Subject: Six-axis arm for our rental fleet

We rent automation to packers and warehouses. We need a floor-mounted six-axis robot arm that picks up cases, turns them over and stacks them on pallets, and we would take 600 a year. Our customers run two shifts, crash the arm now and then, and send it back after a season. It then goes by lorry to the next site.

It must handle 50 kg, gripper included, with the centre of mass up to 150 mm in front of the tool flange and 100 mm off its axis. The reach is 2.1 m from the swing axis to the wrist centre, and the swing covers 170° each way. Top speeds are 120, 90 and 100°/s for the three main axes and 250, 200 and 280°/s for the three at the wrist. It should repeat within ±0.2 mm. Our grippers fit ISO 9409-1-100-6-M8.

Our floor plates have four M20 threads on a 500 mm square. The base, with all that is fixed to it, must stay within 900 x 900 mm. For transport the arm must fold itself to 1.9 m high or less, weigh no more than 750 kg, and be lifted by our trucks. Their forks are 150 mm wide and 50 mm thick, and set to any centres from 300 to 700 mm.

The halls are dusty, at 5 to 40 °C, and no grease may reach the goods. If the control fails, the three main axes must be stopped mechanically against the full torque of their drives. Our technicians must be able to change any motor on site within two hours, without taking the arm apart.

The control cabinet is a separate order. It runs on three-phase 400 V, and its cables must unplug at the robot.

We can pay €34,000 for each arm without the cabinet.

---

**1. What 50 kg asks at full stretch**

With the arm level, the load's centre lies 900 + √(1,305² + 365²) = 2,255 mm from the shoulder axis. That is 50 × 9.81 × 2.255 = 1,106 N m. With my estimate of the link masses, the shoulder holds about 3,515 N m and the elbow about 1,255. At the wrist the lever is √(370² + 100²) = 383 mm: 188 N m, or about 210 with the hand. The spin axis holds 50 × 9.81 × 0.1 = 49 N m. The swing lifts nothing, but it turns about 800 kg m² (estimated).

**2. A plain serial arm without a balancer**

The shoulder stands 260 mm out from the swing axis, the lower arm is 900 mm long, and the forearm runs 935 mm at an offset of 265. Reach is 260 + 900 + √(935² + 265²) = 2,132 mm. A balancer would relieve the shoulder, but it is one more thing to service and to damage. By my estimated masses a 160:1 reducer holds the arm without one, at 94% of its rating, so I leave it out unless weighing the links says otherwise.

**3. Wrist motors behind the elbow**

Motors at the wrist would save three long shafts. They would also move 27 kg about 0.9 m outward, which adds some 240 N m at the shoulder, and take power cables through a roll of ±360°. I put them behind the elbow, on three concentric shafts:
- The outer tube drives the roll reducer.
- The middle shaft drives the bend reducer through a 22-tooth mitre pair.
- The inner shaft drives the spin reducer through a small mitre pair, three 27-tooth spur gears and another mitre pair.

Nothing electric lies beyond the elbow housing.

**4. Drives, axis by axis**

| Axis | Motor, total ratio | Holds, N m | Rated / peak, N m | °/s at 3,000 rpm |
|---|---|---|---|---|
| Swing | 5.5 kW, 121:1 | – | 1,960 / 4,900 | 148 |
| Shoulder | 4.4 kW, 160:1 | 3,515 | 3,720 / 9,300 | 112 |
| Elbow | 4.4 kW, 145:1 | 1,255 | 1,600 / 4,000 | 124 |
| Roll | 2 kW, 68.7:1 | 210 | 330 / 980 | 262 |
| Bend | 2 kW, 85.5:1 | 210 | 410 / 1,020 | 211 |
| Spin | 2 kW, 62.6:1 | 49 | 245 / 610 | 288 |

The bend reducer's case turns with the hand, so its 57:1 counts as 56:1 from the shaft. The swing reaches 120°/s in about 0.35 s at peak torque. The elbow could use a smaller motor, but sharing the shoulder's means one spare fewer. All reducers are bought cycloidal units whose own main bearings carry the next link; the bend axis has a ball bearing on its other side as well. The swing unit sees a static tilting moment of about 4.4 kN m from the arm and its load, which its supplier must confirm.

**5. Cables up the middle of the swing**

A motor on the swing axis would block the best cable path. It therefore stands beside a hollow reducer and drives it through 28 and 97 teeth. A fixed tube of 48 mm bore carries the cables. At least 740 mm of cable between two clamps takes the twist, 170° / 0.74 m = 230° a metre, so torsion-rated cable is needed. At the elbow the harness bends between two clamps, and nothing slides.

**6. Iron up to the elbow, aluminium beyond**

The shoulder has 205 N m to spare, which is 21 kg at one metre. Iron castings beyond the elbow would weigh some 2.6 times as much as aluminium and use that up. Base, turret and lower arm are ductile iron, where stiffness counts more. The lower arm is a hollow box with 9 mm walls. Where it is shallow, about 100 x 254 mm, its modulus as a plain box is 368 cm³, so the full shoulder peak gives 9,300 / 368 = 25 MPa.

**7. Stops against the drives' peak**

- Swing: a steel dog meets a 30 mm pin at 242 mm radius, with 4,900 / 0.242 = 20.2 kN. Over 46 mm of lever the pin sees 931 N m / 2,651 mm³ = 351 MPa. A crash at speed bends it, and it is renewed.
- Shoulder, backward: 9,300 / 0.227 = 41 kN on a steel block.
- Shoulder, forward: (9,300 + 3,515) / 0.1605 = 80 kN with the arm's weight, on a steel block and a cast rib.
- Elbow: 4,000 / 0.192 = 21 kN on a steel block one way, and 4,000 / 0.15 = 27 kN on a cast post the other.

The arm's blocks and the forward block stand in milled pockets, so that a wall takes the blow and not the screws. At the shoulder and the elbow, polyurethane buffers are met 1.5° past the working range.

**8. Parking, forks and floor**

The lower arm leans 55° back and the forearm folds over the base, which keeps the mass centre near the swing axis. Welded fork pockets, 184 x 104 mm inside and at 590 mm centres, bolt to both sides of the base. The foot is 620 mm square, with 24 mm holes for the M20 anchors.

**9. Keeping grease off the goods**

Lip seals close the cable tube, the forearm's bell and the bend axis. O-rings, flat gaskets or liquid gasket close the still joints. The base's bottom plate has no seal, so that water drains.

**How it is made**

- Large housings: sand cast on cores, then milled or turned. At 600 a year, metal moulds for so many castings would not pay back, and welded boxes need far more labour. Walls carry draft, and seats carry 3 mm of stock.
- Spur gears: 16MnCr5, hobbed and case-hardened, with ground bores. The four large wheels get extra backlash for growth in the quench.
- Bevels: straight teeth, milled before hardening. Lapped spiral teeth would run quieter and closer, but the price decides against them.
- Shafts, pins and bearing plates: turned steel.
- Connector and service plates, stop dog and fork plates: laser cut.
- Bought: motors with brakes and absolute encoders, reducers, bearings, seals, connectors and buffers.

**Assembly and service**

1. Press the cable tube into the base. Build the swing reducer into the turret, and bolt the turret on from inside the base.
2. Fit motor 1, the swing stop, the shoulder reducer with its forward stop, and motor 2.
3. Add the lower arm, then the elbow housing with its reducer and motor.
4. Add the forearm with the roll tube, then the roll reducer, wrist and hand. Set each bevel with shims.
5. Fit the roll wheel, slide in the middle shaft and fit its wheel, then slide in the inner shaft with its wheel already on. Both shafts' splines have pointed teeth and find their sockets unseen.
6. Fit the motor plate, wrist motors, harness, connectors and fork pockets.

Every motor's gear is smaller than the motor's pilot bore, so motor and gear come out together. The three wrist wheels have the same teeth, so a long pinion slides through the other meshes. Prop the arm before removing motor 2 or 3, and the hand before removing a wrist motor, because its brake leaves with it. A loose prop can slip, so the robot needs bolt-on struts for shoulder, elbow and hand, sized for 3,515, 1,255 and 210 N m, and adjustable, as a dead motor can leave the arm in any pose. No strut on the hand holds the tool flange, so the gripper must come off before motor 6.

**Check against the brief**

- 50 kg at the given offset: open until the links are weighed and the swing reducer's tilting moment is confirmed. The shoulder is worst, at 94% of its rating on estimated masses, and the stronger neck and stops and the longer harness must fit into the 205 N m that it has left. Its motor gives rated torque only up to 4,400 W / 28.4 N m = 154.9 rad/s, which is 1,480 rpm or 55°/s; faster moves at full reach use its short-time rating, so its heating over a shift must be calculated.
- Reach: met, 2,132 mm for 2,100. Swing: met, ±170°. Turning cases over: met, as the roll's ±360° covers 180°.
- Speeds: met for each axis alone; the table's last column beats 120, 90, 100, 250, 200 and 280°/s. All three wrist axes flat out in the worst senses need 3,035 rpm of the spin motor, so that case is missed by about 1%. Wrist pinions of 39 teeth and wheels of 57 would bring it to 3,035 × (57 × 38) / (39 × 58) = 2,906 rpm, for 4% less motor torque at the wrist, but their mesh at the bend and spin motors has still to be worked out.
- ±0.2 mm: to be tested. The straight bevels are one weak spot, with an estimated 2.2 arcmin of play at the flange. The swing's spur gears are another, with 0.16 / 97 / 35 × 2,132 = 0.10 mm at the wrist centre; its reducer's lost motion comes on top, and the supplier must state it.
- Tool flange and floor threads: met, six M8 on a 100 mm circle and four holes on a 500 mm square.
- Base within 900 x 900: met, about 790 x 650 mm without the cabinet's cables.
- Folded height: met, about 1.65 m for 1.9.
- Mass: 620 kg budgeted, 676 kg by adding up the links. Both are under 750, but the changes below must fit into the 74 kg left; to be weighed.
- Forks: met, 150 x 50 mm forks enter the pockets, whose 590 mm centres lie within 300 to 700.
- Stops: missed at the shoulder and the elbow, and all to be tested. The shoulder's backward load leaves out the arm's weight, which adds up to ((3,515 − 1,255) × cos 30° + 1,255) / 0.227 = 14 kN when the arm is stretched out behind. At the elbow it adds up to 1,255 / 0.15 = 8 kN. These stops and their seats must be sized for 41 + 14 = 55 kN at the shoulder, and 5,255 / 0.192 = 27 and 5,255 / 0.15 = 35 kN at the elbow; all stops must also be worked out for a crash at top speed. Renewing the forward buffers means taking the arm off, so they need an opening that reaches them in place.
- Two shifts: missed. The elbow housing's neck is the place to watch, at an estimated 45 MPa under rated torque against about 60 for fatigue. The harness is another: at the elbow it bends to 3.4 diameters, tighter than catalogues allow most moving cables. A broken neck drops the load, and the elbow's peak torque brings it to 45 × 4,000 / 1,600 = 113 MPa. The cabinet's order must ask for a drive that keeps the elbow's daily moves to 2,400 N m, which still puts 45 × 2,400 / 1,600 = 68 MPa on the neck. It needs half as much section modulus again, at some cost in weight, for 68 / 1.5 = 45 MPa. The harness must cross the elbow in a wider bow, at the radius its cable's maker allows for constant bending, which takes room beside the arm. The lives of gears, bearings and reducers are not shown yet and need their own sums.
- Dust, temperature and grease: to be tested. Grease past the roll seal can leave by the forearm's weep hole, above the goods, so that hole needs a catch cup.
- Motor change in two hours: missed until the struts and their fixings on the castings are worked out; the time is then to be tested.
- 400 V and unplugging cables: met, with two connectors on the base.
- €34,000: not costed; castings, reducers and motors must be priced first. Sand castings, straight bevels and shared motors serve it.

The model that follows still lacks the struts, the stronger stops and neck, the wider harness bow, the new wrist teeth, the catch cup and the opening to the forward buffers. All of these must be in before it is released.

design.py (build123d, millimetres) builds the pieces and their assembly, and ends with product, the parts list, where each made piece names the folder of its shop programs. Part 1 of 4:

FILE: design.py
"""Six-axis handling and palletizing robot: 50 kg, 2.1 m reach, folded for shipping."""
import functools
import math
from bisect import bisect
from collections import namedtuple
from itertools import accumulate

from build123d import *


# ---------------------------------------------------------------- axes and pose
SHOULDER_X, SHOULDER_Z = -260, 730  # axis 2, from axis 1 and the floor
ARM_LENGTH = 900  # axis 2 to axis 3
ELBOW_OFFSET = 265  # axis 3 to axis 4
FOREARM_LENGTH = 935  # along axis 4 to the wrist centre
TOOL_LENGTH = 220  # wrist centre to the tool face
LEAN, DIP, BEND = 55, 18, 118  # lower arm from upright, forearm under level, flange from the forearm's line
SHOULDER_RANGE, ELBOW_RANGE = (-93 - LEAN, 60 - LEAN), (-3, 187)  # from the folded pose
OVERRUN = 1.5  # the buffers are met so far beyond the ranges
PAYLOAD = 50

X, Y, Z, O = Vector(1, 0, 0), Vector(0, 1, 0), Vector(0, 0, 1), Vector(0, 0, 0)
SHOULDER = Vector(SHOULDER_X, 0, SHOULDER_Z)
ELBOW = Vector(0, 0, -ELBOW_OFFSET)  # in the forearm's frame
ARM = Pos(SHOULDER) * Rot(0, LEAN - 90, 0)  # x runs up the lower arm
FORE = Pos((ARM * Pos(ARM_LENGTH, 0, 0)).position) * Rot(0, -DIP, 0) * Pos(-ELBOW)  # x runs back along axis 4
WRIST = FORE * Pos(-FOREARM_LENGTH, 0, 0)  # the same, from the wrist centre
HAND = WRIST * Rot(0, BEND - 90, 0)  # z runs out along axis 6

STOCK, DRAFT = 3, 1.5  # machining stock and draft of the castings
LEAD_IN, EDGE = 1, 0.5  # chamfers of seats in castings, and of turned edges
SLIP = 0.04  # pilots and sliding ends are so much under their bores
PRESS = 0.04  # pressed ends are so much over theirs
TIGHT = 0.02  # seats of pressed bearing rings are so much under them
SHRINK = {15: 0.015, 35: 0.03, 55: 0.03}  # by bore: hubs that go on warm are so much under their shafts; the fit takes the reversing torque, and the key backs it up
SPIGOT_ROOM = 0.2  # a spigot stops so far short of its pilot's floor, so that the flange alone bears
END_PLAY = 0.6  # the long shafts stop so far short of their sockets
RUN_OUT, HOB_ROOM = 6, 12  # behind blind keyways and sockets, and behind hobbed splines
BACKLASH, BEVEL_BACKLASH = 0.04, 0.05  # off each gear's tooth
WHEEL_BACKLASH = 0.12  # off the teeth of the four large wheels, which grow most in the quench
PITCH = {3: 0.5, 4: 0.7, 5: 0.8, 6: 1, 8: 1.25, 10: 1.5, 12: 1.75, 14: 1.5, 16: 2}  # M14 is the fine thread of the plugs
CLEAR = {3: 3.4, 4: 4.5, 5: 5.5, 6: 6.6, 8: 9, 10: 11, 12: 13.5, 16: 17.5}
COUNTERBORE = {5: 9.5, 6: 11, 8: 14, 10: 17.5, 12: 20, 16: 26}
TOOLING = 8.5  # holes that hold a casting down on the machine
GASKET_SHEET, GASKET_T = 1.2, 1  # flat gaskets, free and squeezed

# ---------------------------------------------------------------- features
Flat = namedtuple("Flat", "at out w h r over")  # a milled face: w x h with corners r, cleared so far over it
Seat = namedtuple("Seat", "at out d depth lead", defaults=[LEAD_IN])  # a bore with its lead-in
Holes = namedtuple("Holes", "points out d depth thread sink fine", defaults=[0, None, 0])  # thread: its depth; sink: (d, depth, cleared over the face); fine: a fine pitch
Slot = namedtuple("Slot", "ends out w depth")  # ends: the middles of its two arcs
Groove = namedtuple("Groove", "z width d seat")  # for a retaining ring or a tool's run-out, in the diameter seat
Key = namedtuple("Key", "w h length shaft hub")  # DIN 6885 A, with the keyway depths in shaft and hub
Keyseat = namedtuple("Keyseat", "z d key")
Keyway = namedtuple("Keyway", "z0 z1 d w depth")
Teeth = namedtuple("Teeth", "module count z0 z1 backlash", defaults=[BACKLASH])
Socket = namedtuple("Socket", "teeth bore relief")  # for a spline
Mitre = namedtuple("Mitre", "module count face back")  # back: from the apex to the back face


def on(origin, out, x=None):
    """The plane at origin that looks along out."""
    return Plane(origin, x or (Y if abs(out.X) > 0.9 else X), out)


def circle_of(count, pcd, start=0):
    return [(pcd / 2 * math.cos(a), pcd / 2 * math.sin(a)) for a in (math.radians(start + 360 * k / count) for k in range(count))]


def corners_of(w, h, x=0, y=0):
    return [(x + sx * w / 2, y + sy * h / 2) for sx, sy in ((1, 1), (-1, 1), (-1, -1), (1, -1))]


def holes(plane, spots, d, depth, thread=0, sink=None):
    return Holes([plane.from_local_coords(s) for s in spots], plane.z_dir, d, depth, thread, sink)


def tapped(plane, spots, d, thread):
    """Blind, and drilled three pitches and the point deeper than the thread."""
    return holes(plane, spots, d, math.ceil(thread + 3 * PITCH[d] + 0.3 * d), thread)


def round_flat(at, out, d, over=3 * STOCK):
    return Flat(at, out, d, d, d / 2, over)


def pitch_of(h):
    return h.fine or PITCH[h.d]


def tap_drill(h):
    return round(h.d - pitch_of(h) + 0.001, 1)


def shape_of(points):
    """The face within (x, y) corners; a third number rounds that corner."""
    face = Face(Wire.make_polygon([p[:2] for p in points]))
    for p in points:
        if len(p) > 2:
            face = face.fillet_2d(p[2], [face.vertices().sort_by_distance(p[:2])[0]])
    return face


def broken(points, size=EDGE):
    """A turned outline (r, z), listed anticlockwise, with its square outer edges chamfered; a third number is that edge's own chamfer."""
    out = []
    for a, b, c in zip([points[-1], *points], points, [*points[1:], points[0]]):
        u, v, k = (Vector(b[:2]) - Vector(a[:2])).normalized(), (Vector(c[:2]) - Vector(b[:2])).normalized(), b[2] if len(b) > 2 else size
        if b[0] > 0 and k and u.cross(v).Z > 0.999:
            out += [(round(b[0] + s * w.X, 4), round(b[1] + s * w.Y, 4)) for s, w in ((-k, u), (k, v))]
        else:
            out.append(tuple(b[:2]))
    return out


def spun(points, at=Plane.XY):
    """The solid that an outline (r, z) sweeps about the plane's normal."""
    return at.location * Solid.revolve(Plane.XZ.location * shape_of(points), 360, Axis.Z)


def spin(points, at=Plane.XY, mode=Mode.ADD):
    revolve(at.location * Plane.XZ.location * shape_of(points), Axis(at.origin, at.z_dir), mode=mode)


def disc(d, z0, z1, bore=0):
    return [(bore / 2, z0), (d / 2, z0), (d / 2, z1), (bore / 2, z1)]


def tangents(circles, grow=0):
    """For each of the circles (x, y, r), listed anticlockwise: where a taut band arrives on it, its middle, and where it leaves. A negative radius is a hollow."""
    ways = [math.atan2(b[1] - a[1], b[0] - a[0]) - math.acos((a[2] - b[2]) / math.dist(a[:2], b[:2])) for a, b in zip(circles, [*circles[1:], circles[0]])]
    sweeps = [(ways[k - 1], (ways[k] - ways[k - 1]) % math.copysign(math.tau, circles[k][2])) for k in range(len(circles))]
    return [[(x + (r + grow) * math.cos(a + s * f), y + (r + grow) * math.sin(a + s * f)) for f in (0, 0.5, 1)] for (x, y, r), (a, s) in zip(circles, sweeps)]


def band(circles, grow=0):
    """The face within a taut band round the circles."""
    arcs = tangents(circles, grow)
    return Face(Wire([e for a, b in zip(arcs, [*arcs[1:], arcs[0]]) for e in (Edge.make_three_point_arc(*a), Edge.make_line(a[2], b[0]))]))


def oblong(w, h, r, x=0, y=0):
    """The four corner circles of a rounded rectangle."""
    return [(*c, r) for c in corners_of(w - 2 * r, h - 2 * r, x, y)]


def drawn(face, plane, length, angle=DRAFT, edge=0):
    """A face of the pattern drawn along the plane's normal (against it, if length is negative), with draft and a rounded edge."""
    face = plane.location * face
    way = plane.z_dir * math.copysign(1, length)
    solid = Solid.extrude_taper(face if face.normal_at().dot(way) > 0 else -face, way * abs(length), angle)
    return solid.fillet(edge, solid.faces().sort_by(Axis(O, way))[-1].edges()) if edge else solid


def slab(w, h, x, y, plane, reach):
    """What is left between drafted faces: a block, thickest on the parting."""
    return drawn(shape_of(corners_of(w, h, x, y)), plane, reach, 1).fuse(drawn(shape_of(corners_of(w, h, x, y)), plane, -reach, 1))


def machine(flats=(), seats=()):
    for f in flats:
        if f.w == f.h == 2 * f.r:
            spin(disc(f.w, 0, f.over), on(f.at, f.out), Mode.SUBTRACT)
        else:
            extrude(on(f.at, f.out).location * band(oblong(f.w, f.h, f.r)), f.over, f.out, mode=Mode.SUBTRACT)
    for s in seats:
        mouth = [(s.d / 2, -s.lead), (s.d / 2 + s.lead, 0)] if s.lead else [(s.d / 2, 0)]
        spin([(0, -s.depth), (s.d / 2, -s.depth), *mouth, (0, 0)], on(s.at, s.out), Mode.SUBTRACT)


def break_rim(flat, r):
    """Chamfers the edge where a faced flat meets the round wall of this radius."""
    spin([(r - EDGE, 0), (r + 1, -EDGE - 1), (r + 1, 0)], on(flat.at, flat.out), Mode.SUBTRACT)


def drill(*patterns):
    """Threads are plain, at their major diameter; a hole ends in the drill's point."""
    for h in patterns:
        r = (tap_drill(h) if h.thread else h.d) / 2
        wall = [(0, -h.depth), (r, -h.depth + 0.6 * r)]
        wall += [(r, -h.thread), (h.d / 2, -h.thread)] if h.thread else []
        d, depth, over = h.sink or (h.d, 0, 0)
        wall += [(h.d / 2, -depth), (d / 2, -depth)] if h.sink else []
        tool = spun([*wall, (d / 2, over), (0, over)])
        add([on(p, h.out).location * tool for p in h.points], mode=Mode.SUBTRACT)


def dowel_slot(at, out, centre):
    """It points at the dowel or pilot that centres the joint, so that its own dowel only sets the angle."""
    way = (centre - at).normalized() * DOWEL_FLOAT
    return Slot([at - way, at + way], out, DOWEL_D + TIGHT, DOWEL_L / 2 + 2)


def slot(s):
    plane = on(s.ends[0], s.out)
    extrude(plane.location * band([(*tuple(plane.to_local_coords(p))[:2], s.w / 2) for p in s.ends]), s.depth, -s.out, mode=Mode.SUBTRACT)


def groove(g):
    spin(disc(max(g.d, g.seat) + (g.d < g.seat), g.z, g.z + g.width, min(g.d, g.seat) - (g.d > g.seat)), mode=Mode.SUBTRACT)


def ring_seat(bore, at=Plane.XY):
    """The groove of an O-ring in a face, along the plane's normal."""
    spin(disc(bore + 2 * RING_GROOVE - 1, 0, RING_DEPTH, bore - 1), at, Mode.SUBTRACT)


def keyseat(k):
    """A closed keyway in a shaft, toward +x."""
    end = (k.key.length - k.key.w) / 2
    extrude(on((k.d / 2 - k.key.shaft, 0, k.z), X, Z).location * band([(-end, 0, k.key.w / 2), (end, 0, k.key.w / 2)]), k.key.h, X, mode=Mode.SUBTRACT)


def keyway(k):
    """A broached keyway in a hub, toward +x."""
    extrude(Pos(0, 0, k.z0) * shape_of(corners_of(k.d / 2 + k.depth, k.w, (k.d / 2 + k.depth) / 2)), k.z1 - k.z0, Z, mode=Mode.SUBTRACT)


def relief(k):
    """The groove in which a blind keyway ends, where the tool runs out and the chip breaks."""
    return Groove(k.z0 - RUN_OUT, RUN_OUT, math.ceil(math.hypot(k.d + 2 * k.depth, k.w) + 0.5), k.d)


def half_tooth(module, count, r, backlash):
    """Half the angle that a 20 degree involute tooth takes at radius r."""
    pitch = module * count / 2
    involute = lambda at: math.tan(a := math.acos(min(1, pitch * math.cos(math.radians(20)) / at))) - a
    return (math.pi * module / 2 - backlash) / 2 / pitch + involute(pitch) - involute(r)


def tip_d(t):
    return t.module * (t.count + 2)


def teeth(t):
    """Cuts the gaps of a spur gear; a tooth stands on +x."""
    pitch, m = t.module * t.count / 2, t.module
    root, low = pitch - 1.25 * m, max(pitch - 0.85 * m, pitch * math.cos(math.radians(20)))
    gap = lambda r: math.pi / t.count - half_tooth(m, t.count, r, t.backlash)
    spot = lambda r, a: (r * math.cos(a), r * math.sin(a))
    left, right = ([spot(r, s * gap(r)) for r in (low, pitch, pitch + 1.1 * m)] for s in (1, -1))
    toes = [spot(root, s * gap(low) * 0.3) for s in (1, -1)]
    edges = [Edge.make_three_point_arc(*left), Edge.make_three_point_arc(*right), Edge.make_three_point_arc(left[2], spot(pitch + 1.2 * m, 0), right[2]), Edge.make_line(*toes)]
    edges += [Edge.make_tangent_arc(toe, (0, s, 0), side[0]) for toe, side, s in zip(toes, (left, right), (1, -1))]
    cut = Solid.extrude(Pos(0, 0, t.z0) * Face(Wire(edges)), Z * (t.z1 - t.z0))
    add([Rot(0, 0, 360 * (k + 0.5) / t.count) * cut for k in range(t.count)], mode=Mode.SUBTRACT)


def socket_flank(s, count=3):
    """Points (r, angle) up the flank of a socket's space, which a tooth without backlash would fill."""
    m, low = s.teeth.module, s.bore / 2 - 0.1
    radii = [low + (tip_d(s.teeth) / 2 + 0.15 * m - low) * k / (count - 1) for k in range(count)]
    return [(r, half_tooth(m, s.teeth.count, r, 0)) for r in radii]


def spline_socket(s):
    """Broaches an involute spline into a bore; a space lies on +x."""
    t = s.teeth
    left, right = ([(r * math.cos(a), side * r * math.sin(a)) for r, a in socket_flank(s)] for side in (1, -1))
    space = Face(Wire([Edge.make_three_point_arc(*left), Edge.make_line(left[2], right[2]), Edge.make_three_point_arc(*right), Edge.make_line(left[0], right[0])]))
    cut = Solid.extrude(Pos(0, 0, t.z0) * space, Z * (t.z1 - t.z0))
    groove(s.relief)
    add([Rot(0, 0, 360 * k / t.count) * cut for k in range(t.count)], mode=Mode.SUBTRACT)


def cone_point(g, height, scale=1.0):
    """(r, z) of a mitre gear, so high above the pitch cone at the heel, scaled toward the apex."""
    pitch, lift = g.module * g.count / 2, height * math.sqrt(0.5)
    return (round((pitch + lift) * scale, 3), round((pitch - lift) * scale, 3))


def toe_scale(g):
    return 1 - g.face / (g.module * g.count * math.sqrt(0.5))


def mitre_head(g, bore=0):
    """The outline of the blank from its front recess over the face cone to the back face."""
    toe, heel = cone_point(g, -1.5 * g.module, toe_scale(g)), cone_point(g, g.module)
    return [(bore / 2, toe[1]), toe, cone_point(g, g.module, toe_scale(g)), heel, (round(heel[0] - g.back + heel[1], 3), g.back)]


def mitre_gap(g):
    """One flank of a gap on the unrolled back cone, as (across, height over the pitch cone), and the gap's floor."""
    count = g.count * math.sqrt(2)
    pitch = g.module * count / 2
    angle = lambda r: math.pi / count - half_tooth(g.module, count, r, BEVEL_BACKLASH)
    radii = (max(pitch - 0.8 * g.module, pitch * math.cos(math.radians(20))), pitch + 0.15 * g.module, pitch + 1.15 * g.module)
    return [(r * math.sin(angle(r)), r * math.cos(angle(r)) - pitch) for r in radii], -1.25 * g.module


def mitre_teeth(g):
    """Cuts straight bevel gaps that run to the apex; a tooth stands on +x."""
    flank, floor = mitre_gap(g)

    def section(scale):
        spot = lambda across, height: Vector(cone_point(g, height, 1)[0], across, cone_point(g, height, 1)[1]) * scale
        left, right = ([spot(s * a, h) for a, h in flank] for s in (1, -1))
        knee = [spot(s * 0.7 * flank[0][0], floor + 0.27 * (flank[0][1] - floor)) for s in (1, -1)]
        return Wire([Edge.make_three_point_arc(*left), Edge.make_line(left[2], right[2]), Edge.make_three_point_arc(*right[::-1]), Edge.make_spline([right[0], knee[1], spot(0, floor), knee[0], left[0]])])

    cut = Solid.make_loft([section(toe_scale(g) - 0.03), section(1.03)], ruled=True)
    add([Rot(0, 0, 360 * (k + 0.5) / g.count) * cut for k in range(g.count)], mode=Mode.SUBTRACT)


def meshed(driver, count, follower, own, contact):
    """The follower's place, turned until its gap meets the driver's tooth at the contact; and the turns that it makes for one of the driver's."""
    planes = Plane(driver), Plane(follower)
    angles = [math.atan2(q.Y, q.X) for q in (p.to_local_coords(contact) for p in planes)]
    ways = [p.z_dir.cross(contact - p.origin) for p in planes]
    sign = math.copysign(1, ways[0].dot(ways[1]))
    return follower * Rot(0, 0, math.degrees(angles[1] - (sign * angles[0] * count + math.pi) / own)), sign * count / own


def section(x, y0, y1, z0, z1, n, mid, slope):
    """The outline across X at x: y0 to y1 wide at height mid, z0 to z1 high. n: 2 an ellipse, 6 nearly square. Both halves lean in from mid by slope, the draft."""
    y, half, edges = (y0 + y1) / 2, (y1 - y0) / 2, []
    for high in (z1 - mid, z0 - mid):
        lean = min(slope * abs(high), 0.6 * half)
        turns = [k * math.pi / 400 for k in range(401)]
        rise = [abs(math.sin(t)) ** (2 / n) if 0 < k < 400 else 0 for k, t in enumerate(turns)]
        fine = [Vector(x, y + (half - lean * r) * math.copysign(abs(math.cos(t)) ** (2 / n), math.cos(t)), mid + high * r) for t, r in zip(turns, rise)]
        run = [0, *accumulate((b - a).length for a, b in zip(fine, fine[1:]))]
        spots = [(bisect(run, s := run[-1] * k / 16) - 1, s) for k in range(1, 16)]
        points = [fine[0], *(fine[i] + (fine[i + 1] - fine[i]) * ((s - run[i]) / (run[i + 1] - run[i])) for i, s in spots), fine[-1]]
        ways = [Vector(0, -lean, way * high).normalized() * (run[-1] / 16) for way in (1, -1)]
        edges.append(Edge.make_spline(points, ways, parameters=list(range(17)), scale=False))
    return Wire(edges)


def even(rows, count=12):
    """Rows at even steps, on curves that pass through the given ones and never overshoot them."""
    steps = [math.hypot(b[0] - a[0], max(abs(v - u) for u, v in zip(a[1:5], b[1:5]))) for a, b in zip(rows, rows[1:])]
    rates = [[(v - u) / h for u, v in zip(a, b)] for a, b, h in zip(rows, rows[1:], steps)]
    slopes = [rates[0], *([2 * p * q / (p + q) if p * q > 0 else 0 for p, q in zip(a, b)] for a, b in zip(rates, rates[1:])), rates[-1]]
    out = []
    for i in range(count):
        s, k = i * sum(steps) / (count - 1), 0
        while k < len(steps) - 1 and s > steps[k]:
            s, k = s - steps[k], k + 1
        t, h = s / steps[k], steps[k]
        out.append([(1 + 2 * t) * (1 - t) ** 2 * a + t * (1 - t) ** 2 * h * p + t * t * (3 - 2 * t) * b + t * t * (t - 1) * h * q for a, b, p, q in zip(rows[k], rows[k + 1], slopes[k], slopes[k + 1])])
    return out


def body(rows, mid, wall=0, at=Plane.XY):
    """A smooth solid along X through rows (x, y0, y1, z0, z1, n), parted at height mid; with wall, the room inside it."""
    near = lambda r, k: (r[max(k - 1, 0)], r[min(k + 1, len(r) - 1)])
    steep = lambda a, b, i: math.hypot(1, (b[i] - a[i]) / (b[0] - a[0]))
    rows = even([(r[0], *(r[i] + wall * steep(*near(rows, k), i) * (1 if i % 2 else -1) for i in range(1, 5)), r[5]) for k, r in enumerate(rows)])
    return Solid.make_loft([at.location * section(*r, mid, math.tan(math.radians(2)) * max(steep(*near(rows, k), i) for i in (1, 2))) for k, r in enumerate(rows)])


# ---------------------------------------------------------------- bought drives
Motor = namedtuple("Motor", "name side flange length cap pilot pcd bolt shaft reach key ring plug_out plug_gap plugs grams")
SWING_MOTOR = Motor("AC servo motor 176 frame 5.5 kW 35 N m 400 V with shaft seal, thermal protector, 24 V brake and absolute encoder", 176, 20, 305, 25, 114.3, 200, 12, 35, 60, Key(10, 8, 36, 5, 3.3), 160, 124, 50, (40, 23), 33000)
ARM_MOTOR = SWING_MOTOR._replace(name="AC servo motor 176 frame 4.4 kW 28.4 N m 400 V with shaft seal, thermal protector, 24 V brake and absolute encoder", length=215, plug_out=140, grams=24000)
WRIST_MOTOR = Motor("AC servo motor 130 frame 2 kW 6.4 N m 400 V with shaft seal, thermal protector, 24 V brake and absolute encoder", 130, 14, 190, 20, 110, 145, 8, 22, 50, Key(6, 6, 32, 3.5, 2.8), 115, 97, 64, (23, 23), 9000)
PILOT_LENGTH, SHAFT_SHOULDER = 5, 8  # from a motor's flange
SOCKET_BACK, SOCKET_LENGTH, PLUG_LENGTH, PLUG_PITCH = 32, 40, {23: 52, 40: 66}, {23: 1, 40: 1.5}  # M23 and M40 angle sockets and their plugs
CORD, RING_GROOVE, RING_DEPTH = 3, 4, 2.4  # O-rings

# Cycloidal reducers, measured inward from the output face. Bolts: count, circle, thread, first angle of each such set; seal: the O-ring in the output face
Reducer = namedtuple("Reducer", "name ratio width out front flange start end rear case_bolts out_bolts depth sleeve ring_at seal grams")
SWING_REDUCER = Reducer("hollow cycloidal reducer RV-200C size, 35:1, 1960 N m", 35, 133, 280, 0, 396, 27, 125, 320, (24, 360, 12, 7.5), (12, 220, 16, 15), 28, 70, 129, 186, 62000)
SHOULDER_REDUCER = Reducer("cycloidal reducer RV-380N size, 160:1, 3720 N m", 160, 131, 222, 250, 295, 51, 91, 250, (16, 274, 12, 11.25), (12, 176, 16, 15), 28, 52, 100, 140, 44000)
ELBOW_REDUCER = Reducer("cycloidal reducer RV-160N size, 145:1, 1600 N m", 145, 104, 179, 198, 238, 34, 64, 202, (16, 222, 10, 11.25), (12, 140, 12, 15), 24, 52, 73, 114, 22000)
ROLL_REDUCER = Reducer("hollow cycloidal reducer RV-50C size, 45:1, 490 N m", 45, 74, 156, 0, 228, 17, 39, 190, (12, 209, 8, 0), (12, 166, 8, 15), 16, 68, 47, 120, 13500)
BEND_REDUCER = Reducer("cycloidal reducer RV-42N size, 57:1, 412 N m", 57, 65, 118, 136, 164, 30, 48, 128, (12, 150, 6, 15), (3, 102, 8, 30, 50, 70, 90), 0, 26, 22, 0, 6300)
SPIN_REDUCER = Reducer("cycloidal reducer RV-25N size, 41:1, 245 N m", 41, 53, 92, 110, 140, 14, 34, 112, (12, 126, 6, 15), (12, 78, 6, 15), 16, 26, 42, 50, 3800)
SWING_SPIGOT, BEND_SPIGOT, SPIGOT_LENGTH = 180, 80, 4  # pilots on the carriers
HOLLOW_REDUCERS, INPUT_GAP = (SWING_REDUCER, ROLL_REDUCER), 1  # these carry their own inputs; the others' input gears run free, on the shafts that drive them
GREASE_WAYS = {SWING_REDUCER: circle_of(2, 140, 90), SHOULDER_REDUCER: circle_of(2, 116, 90), ELBOW_REDUCER: circle_of(2, 92, 90), BEND_REDUCER: circle_of(2, 50, 90)}  # through the carriers
COVER_RING_AT, BEND_SINK, BEND_DOWEL = 57, 13, circle_of(1, BEND_REDUCER.out_bolts[1], 120)[0]  # the bend cover's O-ring; the bend carrier's counterbores and dowel
DRAW_GRIP = 70  # a screw draws so much of the input gears of axes 2 and 3 onto their motors' shafts
DOWEL_D, DOWEL_L, DOWEL_FLOAT = 8, 20, 1  # float: each way along a slot
RECESS_W, RECESS_H, RECESS_DEPTH, RING_SEAM = 24, 58, 16, 104  # pockets and seam of the swing reducer's case

Bearing = namedtuple("Bearing", "name d outside width")
B6001, B6002, B6804, B6807 = Bearing("6001", 12, 28, 8), Bearing("6002", 15, 32, 9), Bearing("6804", 20, 32, 7), Bearing("6807", 35, 47, 7)
B6909, B6911, B6813, B6814 = Bearing("6909", 45, 68, 12), Bearing("6911", 55, 80, 13), Bearing("6813", 65, 85, 10), Bearing("6814", 70, 90, 10)
FLOATING = (B6814,)  # the outer ring slides in its bore, and the balls keep it in place
SEALED = (B6804, B6807, B6909, B6911)  # they keep the grease from running along the three long shafts
TUBE_SEAL, BEND_SEAL = (55, 90, 10), (65, 85, 8)  # DIN 3760
CIRCLIP = {15: (1, 14.3, 3.6), 20: (1.2, 19, 4), 35: (1.5, 33, 5.6), 45: (1.75, 42.5, 6.7), 55: (2, 52, 7.2)}  # DIN 471: thickness, groove, lug
BORE_RING = {32: (1.2, 33.7, 28.6), 47: (1.5, 49.5, 44)}  # spiral retaining rings: thickness, groove, inside
SHIM, SHIMS = 0.5, {15: 21, 20: 28, 45: 55}  # DIN 988 rings, by bore: one behind each bevel is picked from 0.2 to 0.8 to set its mesh, and one under its circlip takes up the rest
KEY5, LONG_KEY5, KEY6, KEY8 = Key(5, 5, 16, 3, 2.3), Key(5, 5, 25, 3, 2.3), Key(6, 6, 18, 3.5, 2.8), Key(8, 7, 20, 4, 3.3)
PLUG_THREAD, PLUG_REACH, PLUG_SINK = 14, 12, 24  # DIN 908 M14x1.5 and its spot face
TAPER_THREAD, TAPER_PITCH, TAPER_LENGTH = 10, 1, 8  # DIN 906 M10x1, which lies under the surface
BUFFER_D, BUFFER_H, BUFFER_STUD, BUFFER_Y = 40, 20, (10, 14), 25  # the buffers of axes 2 and 3
SMALL_BUFFER_D, SMALL_BUFFER_STUD = 25, (6, 10)  # the pair on the forward stop of axis 2


def bolt_spots(bolts):
    return [c for start in bolts[3:] for c in circle_of(bolts[0], bolts[1], start)]


def motor_spots(m):
    return circle_of(4, m.pcd, 45)


def clip_groove(z, d):
    return Groove(z, CIRCLIP[d][0] + 0.1, CIRCLIP[d][1], d)


def ring_groove(z, d):
    return Groove(z, BORE_RING[d][0] + 0.1, BORE_RING[d][1], d)


def port(at, out, depth, sink, over=0):
    """A grease port right through a wall, with the spot face for its plug."""
    return Holes([Vector(at)], out, PLUG_THREAD, depth + 8, depth, (PLUG_SINK, sink, over))


def taper_port(at, out, depth):
    """A grease port for a taper plug."""
    return Holes([Vector(at)], out, TAPER_THREAD, depth, TAPER_LENGTH + 3, fine=TAPER_PITCH)


def zero_mark(at, out):
    """Two such holes, one on each link, stand in line at an axis's zero. They tell the motor's turn, and its encoder tells the rest"""
    return Holes([Vector(at)], out, 3, 4)


def buffer_seat(arm, at, out):
    """The seat of the buffer that a stop's face meets, with the lower arm at that place; it leans with its lug's draft."""
    return Plane(arm * Plane(at + Y * BUFFER_Y + out * BUFFER_H, Y, -out).location * Rot(0, DRAFT, 0))


def buffer_lug(seat, *heel):
    """The cast lug behind a buffer; heel: the circles of its other corners."""
    across = Y.cross(seat.z_dir).normalized()
    middle = seat.origin + across.cross(Y) * (BUFFER_Y * math.tan(math.radians(DRAFT)) - 3)
    toes = [middle + across * s * BUFFER_D / 2 for s in (1, -1)]
    return drawn(band([*((p.X, p.Z, 3) for p in toes), *heel]), FACING, -BUFFER_Y - BUFFER_D / 2)


def buffer_hole(seat):
    return tapped(seat, [(0, 0)], BUFFER_STUD[0], BUFFER_STUD[1] + 3)


FACING = on(O, -Y)  # side views: x to the right, z up

# ---------------------------------------------------------------- base
FOOT, FOOT_R, FOOT_H, RELIEF_W, RELIEF_H = 620, 115, 38, 372, 14
BASE_TOP, NECK_R, DECK = 300, 150, 28
FLARE = [(278, 30), (274, FOOT_H + 3), (212, 78, 110), (184, 160, 300), (171, 262, 14), (NECK_R + 1, 268, 5)]
BASE_ROOM = [(228, -40), (232, RELIEF_H), (230, 42, 20), (196, 70, 100), (170, 158, 280), (158, 246, 12), (134, 254, 6), (134, BASE_TOP - DECK, 6)]
BOX_W, BOX_H, BOX_WALL, BOX_FRONT, BOX_LEAN = 316, 240, 15, -291, 3
PANEL = Plane((0, BOX_FRONT, 136), X, Vector(0, -math.cos(math.radians(BOX_LEAN)), math.sin(math.radians(BOX_LEAN))))  # the connector box's face
PANEL_WINDOW = (256, 150, 12)
PANEL_BOLTS = [*corners_of(280, 166), (0, 85), (0, -85)]
FORK_PAD_X, FORK_PAD_W, FORK_PAD_Z = 298, 128, 102
PAD_EDGE = 6  # the pads' cast round; facing leaves half of it, and no square edge
FORK_BOLTS = corners_of(32, 84, 246)
ANCHOR, ANCHOR_D, JACK_NEAR, JACK_FAR, JACK_D = 250, 24, 218, 275, 18
STOP_R, STOP_ANGLE = 242, -75
STOP_PIN = circle_of(1, 2 * STOP_R, STOP_ANGLE)[0]
STOP_FOOT = [(6, STOP_PIN[1], 24), (*STOP_PIN, 24)]
STOP_BOLTS = [(0, STOP_PIN[1]), (24, STOP_PIN[1])]
STOP_Z, STOP_FOOT_H, STOP_TOP, STOP_D, STOP_SPIGOT = 243, 24, 332, 30, 36  # the pin holds the drive's peak; in a crash it bends above its foot, and is renewed
BEAM_W, BEAM_Z = 58, 199  # the beam under the box's roof, in which the pin stands
SIDE_RIB, SIDE_RIB_T, SIDE_RIB_TOP, BROW = (203, 180), 22, 288, (20, 9)  # the ribs' reach at the pads and at the top; the bevel over the connector plate
TUBE_D, TUBE_BORE, TUBE_FROM, TUBE_TO = 55, 48, 276, 546  # cable tube

BASE_FEET = [Flat(Vector(x, y, 0), -Z, 170, 170, 20, 3 * STOCK) for x, y in corners_of(2 * ANCHOR, 2 * ANCHOR)]
BASE_DECK = round_flat(Z * BASE_TOP, Z, 2 * NECK_R + 20)
BASE_PADS = [*(Flat(Vector(s * 262, 0, FORK_PAD_Z), Z, 104, 170, 10, 3 * STOCK) for s in (1, -1)), Flat(Vector(34, STOP_PIN[1], STOP_Z), Z, 136, 80, 20, 3 * STOCK)]
BASE_SEATS = [Seat(Z * BASE_TOP, Z, SWING_SPIGOT, SPIGOT_LENGTH + 1), Seat(Z * (BASE_TOP - SPIGOT_LENGTH - 1), Z, TUBE_D, BASE_TOP - SPIGOT_LENGTH - 1 - TUBE_FROM)]
BASE_WAY = Seat(Z * TUBE_FROM, Z, TUBE_BORE + 3, 8, 0)  # takes the bush that keeps the cables off the iron
STOP_SEAT = Seat(Vector(*STOP_PIN, STOP_Z), Z, STOP_SPIGOT, STOP_Z - BEAM_Z + 2)
CARRIER_HOLES = holes(on(Z * (BASE_TOP - DECK), -Z), bolt_spots(SWING_REDUCER.out_bolts), CLEAR[16], DECK + 8, sink=(28, 2, 2))
ANCHOR_HOLES = holes(on(Z * FOOT_H, Z), corners_of(2 * ANCHOR, 2 * ANCHOR), ANCHOR_D, FOOT_H + 12)
JACK_HOLES = holes(on(Z * FOOT_H, Z), corners_of(2 * JACK_NEAR, 2 * JACK_FAR) + corners_of(2 * JACK_FAR, 2 * JACK_NEAR), JACK_D, FOOT_H + 10)
FORK_HOLES = holes(on(Z * FORK_PAD_Z, Z), [(s * x, y) for s in (1, -1) for x, y in FORK_BOLTS], 12, 36, 28)
STOP_HOLES = holes(on(Z * STOP_Z, Z), STOP_BOLTS, 10, 30, 23)
PANEL_HOLES = tapped(PANEL, PANEL_BOLTS, 6, 14)
GRIP_BOLTS, GRIP_T, GRIP_R = [(42, -12), (-42, -12)], 10, 30  # the plates that clamp the cables at both ends of their twist
WEB, WEB_T, WEB_SIZE = on((-55, -160, 120), -Y), 14, (156, 156, 12, -20, 36)  # carries the lower one, behind the connectors
GRIP_HOLES = tapped(WEB, [(x, -y) for x, y in GRIP_BOLTS], 6, 13)
EARTH_HOLE = tapped(WEB, [(-64, 5)], 6, 13)
DRAIN_AT = Vector(*GREASE_WAYS[SWING_REDUCER][0], BASE_TOP - 16)  # the swing reducer's old grease leaves under its carrier
DRAIN_WELL = Holes([DRAIN_AT + Z * 11], Z, 12, 20)
DRAIN_PORT = taper_port((0, NECK_R + 0.6, DRAIN_AT.Z), Y, NECK_R - DRAIN_AT.Y + 2)
BASE_MARK = zero_mark((SIDE_RIB[1] + 1.5, 0, SIDE_RIB_TOP - 10), X)
BOTTOM_D, BOTTOM_T, BOTTOM_BOLTS = 510, 2, circle_of(8, 490, 22.5)  # the plate that shuts the underside; it has no seal, so that the base drains
BOTTOM_HOLES = tapped(on(Z * RELIEF_H, -Z), BOTTOM_BOLTS, 5, 11)


def connector_box(wall, z0):
    """The box, lofted from its plan at z0 to its plan at the top."""
    front = lambda z: BOX_FRONT + wall + (z - PANEL.origin.Z) * math.tan(math.radians(BOX_LEAN))
    half = lambda z: BOX_W / 2 - wall - (z - FOOT_H) * math.tan(math.radians(DRAFT))
    box = Solid.make_loft([Wire.make_polygon([(-half(z), front(z), z), (half(z), front(z), z), (half(z), back, z), (-half(z), back, z)]) for z, back in ((z0, -20), (BOX_H - wall, -30))], ruled=True)
    return box.fillet(5, [e for e in box.edges() if e.center().Z > z0 + 1])


@functools.cache
def base_skin():
    with BuildPart() as skin:
        parting = Plane.XY.offset(RELIEF_H)
        add(drawn(band(oblong(FOOT, FOOT, FOOT_R)), parting, FOOT_H - RELIEF_H, edge=4))
        with BuildSketch(mode=Mode.PRIVATE) as pads:
            RectangleRounded(FOOT, FOOT, FOOT_R)
            Rectangle(RELIEF_W, 2 * FOOT, mode=Mode.SUBTRACT)
            Rectangle(2 * FOOT, RELIEF_W, mode=Mode.SUBTRACT)
        add([drawn(pad, parting, -RELIEF_H - STOCK) for pad in pads.faces()])
        spin([(0, FLARE[0][1]), *FLARE, (NECK_R, BASE_TOP + STOCK), (0, BASE_TOP + STOCK)])
        front = BOX_FRONT + (BOX_H - BROW[1] - PANEL.origin.Z) * math.tan(math.radians(BOX_LEAN))
        brow = shape_of([(front - BROW[0], BOX_H - 2 * BROW[1]), (front + 2 * BROW[0], BOX_H + BROW[1]), (front - BROW[0], BOX_H + BROW[1])])
        add(connector_box(0, FOOT_H - 8).cut(Solid.extrude(Plane.YZ.offset(-BOX_W).location * brow, X * 2 * BOX_W)))
        loft([Pos(0, 0, z) * band(oblong(2 * reach, t, 5)) for z, reach, t in zip((FORK_PAD_Z - 4, SIDE_RIB_TOP), SIDE_RIB, (SIDE_RIB_T + 8, SIDE_RIB_T))], ruled=True)
        add(drawn(band(oblong(2 * FORK_PAD_X + 4, FORK_PAD_W, 10)), Plane.XY.offset(FOOT_H - 8), FORK_PAD_Z + STOCK - FOOT_H + 8, edge=PAD_EDGE))
        add(drawn(band(STOP_FOOT, 6), Plane.XY.offset(BOX_H - 4), STOP_Z + STOCK - BOX_H + 4, 5, PAD_EDGE))
    return skin.part


@functools.cache
def base_room():
    """Open at the bottom and behind the connector plate"""
    with BuildPart() as room:
        spin([(0, BASE_ROOM[0][1]), *BASE_ROOM, (0, BASE_TOP - DECK)])
        add(connector_box(BOX_WALL, FOOT_H + 4))
        add(drawn(band(oblong(2 * (FORK_PAD_X - 14), FORK_PAD_W - 24, 10)), Plane.XY.offset(FOOT_H - 4), FORK_PAD_Z - 24 - FOOT_H + 4))
        extrude(PANEL.offset(0.2).location * band(oblong(*PANEL_WINDOW)), 30, -PANEL.z_dir)
        spin([(0, BASE_TOP - DECK - 5), (TUBE_BORE / 2 - STOCK, BASE_TOP - DECK - 5), (TUBE_BORE / 2 - STOCK - 2, BASE_TOP + 30), (0, BASE_TOP + 30)])
        extrude(Plane.YZ.location * band(oblong(BEAM_W, 60, 6, STOP_PIN[1], BEAM_Z + 30)), BOX_W / 2, both=True, mode=Mode.SUBTRACT)
        with BuildSketch(WEB):
            add(band(oblong(*WEB_SIZE)))
            Circle(GRIP_R - 2, mode=Mode.SUBTRACT)
        extrude(amount=-WEB_T, mode=Mode.SUBTRACT)
    return room.part


def make_base():
    with BuildPart() as base:
        add(base_skin())
        add(base_room(), mode=Mode.SUBTRACT)
        machine([*BASE_FEET, BASE_DECK, *BASE_PADS], [*BASE_SEATS, BASE_WAY, STOP_SEAT])
        break_rim(BASE_DECK, NECK_R)
        drill(CARRIER_HOLES, ANCHOR_HOLES, JACK_HOLES, FORK_HOLES, STOP_HOLES, PANEL_HOLES, GRIP_HOLES, EARTH_HOLE, BOTTOM_HOLES, DRAIN_WELL, DRAIN_PORT, BASE_MARK)
    return base.part


# ---------------------------------------------------------------- turret
TURRET_Z, TURRET_R = BASE_TOP + SWING_REDUCER.end, SWING_REDUCER.flange / 2
DOME = [(TURRET_R, 460, 10), (110, 490, 200), (0, 502)]
CHAMBER = [(157, 385), (157, 457, 8), (105, 475, 100), (0, 486)]
MODULE = 2  # all spur gears
SWING_PINION_TEETH, CENTRE_TEETH = 28, 97
SWING_MOTOR_AT = Vector(0, -MODULE * (SWING_PINION_TEETH + CENTRE_TEETH) / 2, 560)
PAD_R, PAD_FOOT, TOWER_Z, TOWER_BACK = 25, 448, 546, 66
SHOULDER_R, MOTOR_Y, CHEEK_Y = 192, -45, 45  # the cheeks' motor face and reducer face, at both joints
CROWN = [(SHOULDER_R + 0.6, 0), (SHOULDER_R, -24, 9), (125, -62, 160), (0, -67)]
CHEEK_ROWS = [(433, -180, -40, -56, 40, 4), (470, -268, -45, -80, 43, 4), (510, -322, -60, -72, 43, 4.5), (556, -364, -96, -62, 42, 4.5), (620, -404, -98, -46, 40, 4.5), (700, -420, -100, -30, 36, 4)]
CHEEK_AT = Plane(O, Z, Y)  # rows run up; across is x, high is y
RIB = [(-120, 822), (81, 685), (178, 462)]
RIB_Y, RIB_T, HARNESS_Z = 24, 20, 630
RIB_WINDOW = [(0, HARNESS_Z - 12, 42), (-16, 561, 12), (16, 561, 12)]  # the harness passes it
GRIP_Z, PINION_ROOM = 552, 38  # the bosses of the upper cable clamp; the cored radius round the swing pinion
SHOULDER_FACE = Vector(227, 0, -16)  # the middle of the shoulder stop's face, on the lower arm
SHOULDER_BUFFER = buffer_seat(ARM * Rot(0, SHOULDER_RANGE[1] + OVERRUN, 0), SHOULDER_FACE, -Z)
# The forward stop of axis 2 stands between the reducer and the arm's skirt, in a pocket of the cheek whose end takes the blow
FORWARD_AT, FORWARD_R = Rot(0, -143, 0), 160.5  # on the lower arm at that stop, x runs out through the middle of the buffers
FORWARD_FLOOR, FORWARD_H = 32, 70
FORWARD_SEAT = Plane(ARM * Rot(0, SHOULDER_RANGE[0] - OVERRUN, 0) * FORWARD_AT * on(Y * FORWARD_FLOOR, Y).location)
FORWARD_HEEL = [(0, 0, -148.5), (134, -80, 7), (142, -85, 7), (0, 0, 172)]
FORWARD_STOP = [*((x, -BUFFER_H / 2 - 1, 1) for x in (171, 149.5)), *FORWARD_HEEL]
FORWARD_POCKET = [(166.5, -3, 7), (155.5, -3, 7), *FORWARD_HEEL]
FORWARD_BOLTS = circle_of(48, 2 * FORWARD_R, -28)[:3]
MARK_LUGS = [(34, 36, 4, TURRET_R - 4, 447), (34, 48, 4, SHOULDER_X - SHOULDER_R + 3, SHOULDER_Z)]  # for the zero marks of axes 1 and 2
TUBE_SEAL_Z, CENTRE_BEARING_Z, BOSS_Z = 528, 517, 512

TURRET_FOOT = round_flat(Z * TURRET_Z, -Z, 2 * TURRET_R + 40)
TURRET_PAD = Flat(SWING_MOTOR_AT - Y * 10, Z, SWING_MOTOR.side + 6, SWING_MOTOR.side + 26, 44, 3 * STOCK)  # its wide corners keep the spindle off the cheek
TURRET_POCKET = Flat(SHOULDER + Y * MOTOR_Y, -Y, ARM_MOTOR.side + 10, ARM_MOTOR.side + 10, 24, 24)
TURRET_CHEEK = round_flat(SHOULDER + Y * CHEEK_Y, Y, SHOULDER_REDUCER.flange + 30)
TURRET_PILOT = Seat(Z * TURRET_Z, -Z, SWING_REDUCER.rear, 12)
TURRET_BOSS = round_flat(Z * BOSS_Z, -Z, 104, 6)
TURRET_BEARING = Seat(Z * BOSS_Z, -Z, B6814.outside, TUBE_SEAL_Z + TUBE_SEAL[2] - BOSS_Z)  # H7: the seal is pressed in; the outer ring, whose load stands still, slides in
TURRET_WAY = Seat(Z * (TUBE_SEAL_Z + TUBE_SEAL[2]), -Z, 60, 14, 0)
SWING_MOTOR_SEAT = Seat(SWING_MOTOR_AT, Z, SWING_MOTOR.pilot, 30)
SHOULDER_MOTOR_SEAT = Seat(SHOULDER + Y * MOTOR_Y, -Y, ARM_MOTOR.pilot, 48)
SHOULDER_SEAT = Seat(SHOULDER + Y * CHEEK_Y, Y, SHOULDER_REDUCER.rear, 42)
RING_HOLES = tapped(on(Z * TURRET_Z, -Z), bolt_spots(SWING_REDUCER.case_bolts), 12, 25)
TURRET_TOOLING = Holes([RING_HOLES.points[k] for k in (14, 15, 19, 21)], -Z, TOOLING, 56)
SWING_MOTOR_HOLES = tapped(on(SWING_MOTOR_AT, Z), motor_spots(SWING_MOTOR), 12, 24)
SHOULDER_MOTOR_HOLES = tapped(on(SHOULDER + Y * MOTOR_Y, -Y), motor_spots(ARM_MOTOR), 12, 24)
SHOULDER_TOOLING, ELBOW_TOOLING = (holes(on(at + Y * MOTOR_Y, -Y), circle_of(8, 140, 22.5), TOOLING, 6 - MOTOR_Y) for at in (SHOULDER, ELBOW))  # inside the motors' O-rings
SHOULDER_CASE_HOLES = tapped(on(SHOULDER + Y * CHEEK_Y, Y), bolt_spots(SHOULDER_REDUCER.case_bolts), 12, 24)
FORWARD_HOLES = tapped(FORWARD_SEAT, FORWARD_BOLTS, 12, 24)
TURRET_GRIP_HOLES = tapped(on(Z * GRIP_Z, Z), GRIP_BOLTS, 6, 12)
TURRET_MARKS = [zero_mark((x + s * w / 2, 0, z), X * s) for (w, _, _, x, z), s in zip(MARK_LUGS, (1, -1))]
TURRET_EARTH = tapped(FACING.offset(-RIB_Y), [(62, 590)], 6, 13)  # on the rib, behind motor 1
TURRET_PORTS = [port((0, SWING_MOTOR_AT.Y - 92, 517), -Y, 33, 4), port((85, 95, 488), Z, 26, 7, 4), port((10, 126, 488), Z, 26, 7, 4)]


def web_recess(at):
    """The cast mouth of a motor's bore; the web behind it holds the casting on the machine."""
    return spun([(0, 14), (51, 14), (53, 70), (0, 70)], on(at, -Y))


@functools.cache
def turret_skin():
    side, low = SWING_MOTOR.side, TURRET_Z - 6
    with BuildPart() as skin:
        spin([(0, low), (TURRET_R, low), *DOME])
        add(slab(900, 600, 0, low + 300, FACING, 260), mode=Mode.INTERSECT)
        add(body(CHEEK_ROWS, 0, at=CHEEK_AT))
        spin([(0, CHEEK_Y + STOCK), (152, CHEEK_Y + STOCK), (156, CHEEK_Y - 2), (SHOULDER_R - 0.6, CHEEK_Y - 2, 6), *CROWN][::-1], on(SHOULDER, Y))
        with BuildPart(mode=Mode.PRIVATE) as tower:
            with BuildSketch(Plane.XY.offset(PAD_FOOT - 4)):
                with BuildLine():
                    Polyline((-side / 2 - 3, 0), (-side / 2 + 1, SWING_MOTOR_AT.Y - side / 2), (side / 2 - 1, SWING_MOTOR_AT.Y - side / 2), (side / 2 + 3, 0), (side / 2 - 12, TOWER_BACK), (-side / 2 + 12, TOWER_BACK), close=True)
                plan = make_face()
                fillet([v for v in plan.vertices() if v.Y != 0], PAD_R)
            extrude(amount=SWING_MOTOR_AT.Z + 8 - PAD_FOOT + 4)
            front, back = SWING_MOTOR_AT.Y - side / 2 - 1, SWING_MOTOR_AT.Y + side / 2
            top = SWING_MOTOR_AT.Z + 2
            with BuildSketch(Plane.YZ):
                Polygon((front, PAD_FOOT + 8), (0, PAD_FOOT), (TOWER_BACK + 1, PAD_FOOT + 2), (TOWER_BACK + 1, TOWER_Z - 1), (0, TOWER_Z + 1), (back + 2, TOWER_Z), (back, top + 3), (front, top), align=None)
            extrude(amount=side, both=True, mode=Mode.INTERSECT)
            with BuildSketch(Plane.XY.offset(TOWER_Z + 3)):
                Rectangle(2 * side, 4 * side)
                with Locations((0, SWING_MOTOR_AT.Y - 10)):
                    RectangleRounded(side + 4, side + 20, TURRET_PAD.r - 6, mode=Mode.SUBTRACT)
            extrude(amount=30, mode=Mode.SUBTRACT)
        add(tower.part)
        spin([(0, 80), (19, 80), (17, 92), (0, 92)], on((0, SWING_MOTOR_AT.Y, 517), -Y))  # boss of the grease port
        with BuildSketch(mode=Mode.PRIVATE) as rib:
            with BuildLine():
                ThreePointArc(*RIB)
                Polyline(RIB[2], (RIB[0][0], RIB[2][1]), RIB[0])
            make_face()
        plate = Solid.extrude(FACING.offset(-RIB_Y).location * rib.face(), Y * RIB_T)
        add(plate.fillet(RIB_T / 2 - 1, plate.edges().filter_by(GeomType.CIRCLE)).cut(drawn(band(RIB_WINDOW), FACING.offset(-RIB_Y - RIB_T - 1), RIB_T + 2, 3)))
        add([drawn(band(oblong(*lug)), FACING, reach, 3) for lug in MARK_LUGS for reach in (14, -7)])  # the shoulder stop passes behind them
        add(buffer_lug(SHOULDER_BUFFER, (-84, 750, 6), (20, 728, 6)))
        add([spun([(0, -12), (11, -12), (9, 0), (0, 0)], on(p, Z)) for p in TURRET_GRIP_HOLES.points])
        add(drawn(band(oblong(TURRET_POCKET.w - 8, TURRET_POCKET.h - 8, 22, SHOULDER_X, SHOULDER_Z)), FACING.offset(STOCK - MOTOR_Y), 24, -2), mode=Mode.SUBTRACT)
        add(web_recess(SHOULDER), mode=Mode.SUBTRACT)
        spin([(0, 1), (SHOULDER_REDUCER.rear / 2 - 4.5, 1, 5), (SHOULDER_REDUCER.rear / 2 - 2.5, 60), (0, 60)], on(SHOULDER, Y), Mode.SUBTRACT)
    return skin.part


@functools.cache
def turret_room():
    """The gear chamber, the room under the motor, and the hollow of the cheek's neck"""
    with BuildPart() as room:
        spin([(0, CHAMBER[0][1]), *CHAMBER])
        add(Solid.extrude(Pos(0, 0, 440) * band(oblong(131, 240, 12, 0, -65)), Z * (BOSS_Z - STOCK - 440)) & spun(disc(2 * CHAMBER[0][0] - 2, 430, 520)))
        spin([(0, 474), (64, 474, 6), (64, 532, 6), (54, 536), (54, 548), (0, 548)], on(Y * SWING_MOTOR_AT.Y, Z))
        spin(disc(2 * PINION_ROOM, CENTRE_Z + 1, 480), on(Y * SWING_MOTOR_AT.Y, Z))
        spin([(0, 500), (42, 500), (42, TUBE_SEAL_Z + TUBE_SEAL[2] - STOCK), (27, TUBE_SEAL_Z + TUBE_SEAL[2] - STOCK), (27, TOWER_Z + 3), (0, TOWER_Z + 3)])
        neck = body([(452, -150, -70, -30, 22, 3), (475, -215, -72, -56, 27, 3.5), (510, -295, -84, -55, 28, 4), (556, -340, -114, -46, 27, 4), (600, -366, -116, -36, 26, 4)], 0, at=CHEEK_AT)
        add(neck.cut(spun(disc(324, -100, 100), on(SHOULDER, Y))).cut(spun(disc(388, 400, 472, 330))))
    return room.part


def make_turret():
    with BuildPart() as turret:
        add(turret_skin())
        add(turret_room(), mode=Mode.SUBTRACT)
        machine([TURRET_FOOT, TURRET_PAD, TURRET_POCKET, TURRET_CHEEK, TURRET_BOSS], [TURRET_PILOT, TURRET_BEARING, TURRET_WAY, SWING_MOTOR_SEAT, SHOULDER_MOTOR_SEAT, SHOULDER_SEAT])
        break_rim(TURRET_FOOT, TURRET_R)
        extrude(FORWARD_SEAT.location * band(FORWARD_POCKET, SLIP), CHEEK_Y - FORWARD_FLOOR, Y, mode=Mode.SUBTRACT)
        drill(TURRET_TOOLING, SHOULDER_TOOLING, RING_HOLES, SWING_MOTOR_HOLES, SHOULDER_MOTOR_HOLES, SHOULDER_CASE_HOLES, FORWARD_HOLES, TURRET_GRIP_HOLES, buffer_hole(SHOULDER_BUFFER), TURRET_EARTH, *TURRET_PORTS, *TURRET_MARKS)
    return turret.part


# ---------------------------------------------------------------- lower arm
ARM_NEAR, ARM_PARTING, ARM_WALL, ELBOW_R = 50, 105, 9, 140
ARM_ROWS = [(60, -176, 176, 57, 164, 6), (150, -161, 161, 56, 170, 6), (250, -144, 144, 54, 174, 5.5), (400, -131, 131, 54, 172, 5), (550, -126, 126, 54, 165, 5), (700, -127, 127, 54, 154, 5.5), (870, -131, 131, 57, 140, 6)]
ARM_AT = Plane(O, X, Y)  # rows run up the arm; high is y
Hub = namedtuple("Hub", "x r reducer face web far skirt")  # face: where the carrier bears; web: where its screws bear
SHOULDER_HUB = Hub(0, SHOULDER_R, SHOULDER_REDUCER, CHEEK_Y + SHOULDER_REDUCER.end, 162, 184, 15)
ELBOW_HUB = Hub(ARM_LENGTH, ELBOW_R, ELBOW_REDUCER, CHEEK_Y + ELBOW_REDUCER.end, 134, 152, 13)
WINDOWS = [oblong(102, 90, 22, x, 6) for x in (338, 589)]
HARNESS_WAYS = [oblong(76, 56, 22, 240), oblong(84, 56, 22, 690)]  # in and out, on the far side

ARM_LUG = [(160, 128, 5), (204, 34, 5), (222, 94, 8)]
LUG_RECESS, LUG_Y = [(181, 104, 3), (203, 60, 3), (212, 90, 3)], 22
LUG_CORE = 42  # the beam's core hollows the lug from behind, to this level
SHOULDER_STOP, SHOULDER_STOP_BOLTS = [*((SHOULDER_FACE.X + s * 15, SHOULDER_FACE.Z + 7, 7) for s in (-1, 1)), (242, 44, 7), (216, 14, 7)], [(219, 0), (237, 16)]
FOLDED_FACE = Vector(708, 0, 58)  # the middle of the elbow stop's face, behind the elbow's nose
ELBOW_STOP, ELBOW_STOP_BOLTS = [(690, -72, 9), (713, -60, 9), *((FOLDED_FACE.X + s * 10, FOLDED_FACE.Z - 7, 7) for s in (1, -1))], [(705, 26), (703, -9), (702, -44)]
STOP_T, STOP_Y, STOP_FLOOR, STOP_RIM = 45, ARM_NEAR - 1, ARM_NEAR + 7, 9  # the blocks stand in pockets, whose walls take the blow
OPEN_AT, OPEN_R = Pos(ARM_LENGTH, 0, 0) * Rot(0, 175, 0), 150  # the cast post that stops the elbow's opening, behind the elbow's nose
OPEN_POST = oblong(36, 34, 3, OPEN_R, -15.5)
FORWARD_RIB = [*((x, -BUFFER_H / 2 - 3, 3) for x in (182, 154)), (154, -38, 6), (168, -76, 3)]  # cast inside the skirt, it meets the forward stop
CLAMP_SPAN, CLAMP_BOSS = 60, 78  # harness clamp on the shoulder's axis
UPPER_CLAMP = Vector(ARM_LENGTH - 100, 173, 0)  # from this one the harness bows across the elbow
HUBS = (SHOULDER_HUB, ELBOW_HUB)

ARM_BOSSES = [round_flat(Vector(h.x, h.face - 5, 0), -Y, h.reducer.out + 26, 5) for h in HUBS]
ARM_PILOTS = [Seat(Vector(h.x, h.face - 5, 0), -Y, h.reducer.out, 5) for h in HUBS]
ARM_CLAMP_FACE = round_flat(Y * SHOULDER_HUB.far, Y, CLAMP_BOSS + 14)
ARM_HOLES = [holes(on((h.x, h.web, 0), Y), bolt_spots(h.reducer.out_bolts), CLEAR[h.reducer.out_bolts[2]], 36, sink=(COUNTERBORE[h.reducer.out_bolts[2]] + 2, 0, 3)) for h in HUBS]
ARM_STOP_HOLES = tapped(FACING.offset(-STOP_FLOOR), SHOULDER_STOP_BOLTS + ELBOW_STOP_BOLTS, 8, 19)
CLAMP_BOLTS = [(0, s * CLAMP_SPAN / 2) for s in (1, -1)]
ARM_CLAMP_HOLES = [tapped(on(at, Y), CLAMP_BOLTS, 6, 14) for at in (Y * SHOULDER_HUB.far, UPPER_CLAMP)]
ARM_MARKS = [zero_mark((h.x, ARM_NEAR + 12, s * (h.r - 1)), Z * s) for h, s in zip(HUBS, (1, -1))]  # for the arm upright, and the forearm square to it
ARM_TIE_HOLES = holes(FACING.offset(-180), [(x, z) for x in (372, 589) for z in (-18, 30)], TOOLING, 1)._replace(out=Y, depth=40)  # for cable ties, behind the windows
ARM_DRAINS = [holes(on((h.x, h.far, 0), Y), [(0, s * (h.reducer.out / 2 + h.r - h.skirt + 10) / 2) for s in (1, -1)], TOOLING, h.far - h.face + 2) for h in HUBS]
ARM_PORTS = [port((h.x + x, h.web + 2, z), Y, 32, 2) for h in HUBS for x, z in GREASE_WAYS[h.reducer]]  # one to fill, one to vent


def hub_pocket(h):
    """The cast room round a reducer's flange, with the boss that its carrier bears on."""
    r, boss = h.r - h.skirt, h.reducer.out / 2 + 10
    return [(0, 10), (r, 10), (r, ARM_NEAR), (r - 2, h.face + 6, 8), (boss + 2, h.face + 6, 3), (boss, h.face - 5 - STOCK), (boss - 13, h.face - 5 - STOCK), (boss - 14, h.face - STOCK), (0, h.face - STOCK)]


@functools.cache
def arm_skin():
    with BuildPart() as skin:
        add(body(ARM_ROWS, ARM_PARTING, at=ARM_AT))
        for h in HUBS:
            recess = h.reducer.out_bolts[1] / 2 + 24
            spin([(0, ARM_NEAR), (h.r - 1.4, ARM_NEAR, 4), (h.r, ARM_PARTING), (h.r - 1.4, h.far - 14, 16), (recess + 14, h.far + 0.5, 20), (0, h.far + 0.5)], on(X * h.x, Y))
            spin([(0, h.web + 2), (recess - 2, h.web + 2, 5), (recess + 2, h.far + 20), (0, h.far + 20)], on(X * h.x, Y), Mode.SUBTRACT)
        spin([(0, SHOULDER_HUB.web), (CLAMP_BOSS / 2 + 2, SHOULDER_HUB.web), (CLAMP_BOSS / 2, SHOULDER_HUB.far + STOCK), (0, SHOULDER_HUB.far + STOCK)], on(O, Y))
        add(drawn(band(oblong(26, CLAMP_BOSS + 6, 6)), on((UPPER_CLAMP.X, ELBOW_HUB.web, 0), Y), UPPER_CLAMP.Y - ELBOW_HUB.web, 3))
        lug = drawn(band(ARM_LUG, 2), FACING.offset(-ARM_PARTING), ARM_PARTING - LUG_Y, 1)
        add(lug.cut(spun([(0, 10), (SHOULDER_R + 6, 10), (SHOULDER_R + 4, ARM_NEAR + 2), (0, ARM_NEAR + 2)], on(O, Y))))
        add(drawn(band(LUG_RECESS), FACING.offset(1 - LUG_Y), -11, 5), mode=Mode.SUBTRACT)
        add(OPEN_AT * drawn(band(OPEN_POST), FACING.offset(-ARM_PARTING), ARM_PARTING - STOP_FLOOR + STOP_T, 1))
        add([drawn(band(stop, STOP_RIM), FACING.offset(-STOP_Y - 26), 26, 3) for stop in (SHOULDER_STOP, ELBOW_STOP)])
    return skin.part


@functools.cache
def arm_prints():
    """The cores of the windows, which reach out into the mould."""
    near = [drawn(band(w, 1), FACING.offset(-85), 65) for w in WINDOWS]
    return [*near, *(drawn(band(w, 1), FACING.offset(-130), -75) for w in HARNESS_WAYS), *(spun([(0, 10), (h.r - h.skirt - 1, 10), (h.r - h.skirt, ARM_NEAR), (0, ARM_NEAR)], on(X * h.x, Y)) for h in HUBS)]


@functools.cache
def arm_rooms():
    """The hollow of the beam with its windows, and the pocket of each hub"""
    with BuildPart() as room:
        add(body(ARM_ROWS, ARM_PARTING, ARM_WALL, ARM_AT))
        for h in HUBS:
            spin(disc(2 * h.r - 4, 0, 200), on(X * h.x, Y), Mode.SUBTRACT)
        add([drawn(band(stop, STOP_RIM - 2), FACING.offset(-STOP_Y), -38, 5) for stop in (SHOULDER_STOP, ELBOW_STOP)], mode=Mode.SUBTRACT)
        add(OPEN_AT * drawn(band(OPEN_POST, 8), FACING.offset(-STOP_Y), -28, 3), mode=Mode.SUBTRACT)
        add(drawn(band(LUG_RECESS, 3), FACING.offset(-LUG_CORE - 30), 30, 3))
        add(arm_prints()[:4])
    shoulder, elbow = (spun([(0, 10), (h.r - h.skirt - 1, 10), *hub_pocket(h)[2:]], on(X * h.x, Y)) for h in HUBS)
    rib = FORWARD_AT * drawn(band(FORWARD_RIB), FACING.offset(-ARM_NEAR), ARM_NEAR - SHOULDER_HUB.web, -1)
    return [room.part, shoulder.cut(rib), elbow]


def make_lower_arm():
    with BuildPart() as arm:
        add(arm_skin())
        add(arm_rooms(), mode=Mode.SUBTRACT)
        machine([*ARM_BOSSES, ARM_CLAMP_FACE], ARM_PILOTS)
        for stop in (SHOULDER_STOP, ELBOW_STOP):
            extrude(FACING.offset(-STOP_FLOOR).location * band(stop, SLIP), STOP_FLOOR - STOP_Y, -Y, mode=Mode.SUBTRACT)
        drill(*ARM_HOLES, ARM_STOP_HOLES, *ARM_CLAMP_HOLES, ARM_TIE_HOLES, *ARM_DRAINS, *ARM_PORTS, *ARM_MARKS)
    return arm.part


# ---------------------------------------------------------------- elbow housing, motor plate and forearm
BOX_X, BOX_BACK, PLATE_T, FRONT_WALL = -213, -123, 23, -203
BOX_ROWS = [(-140, 118), (-118, 140), (0, 143), (50, 141), (150, 80), (168, 62)]  # y, half the height
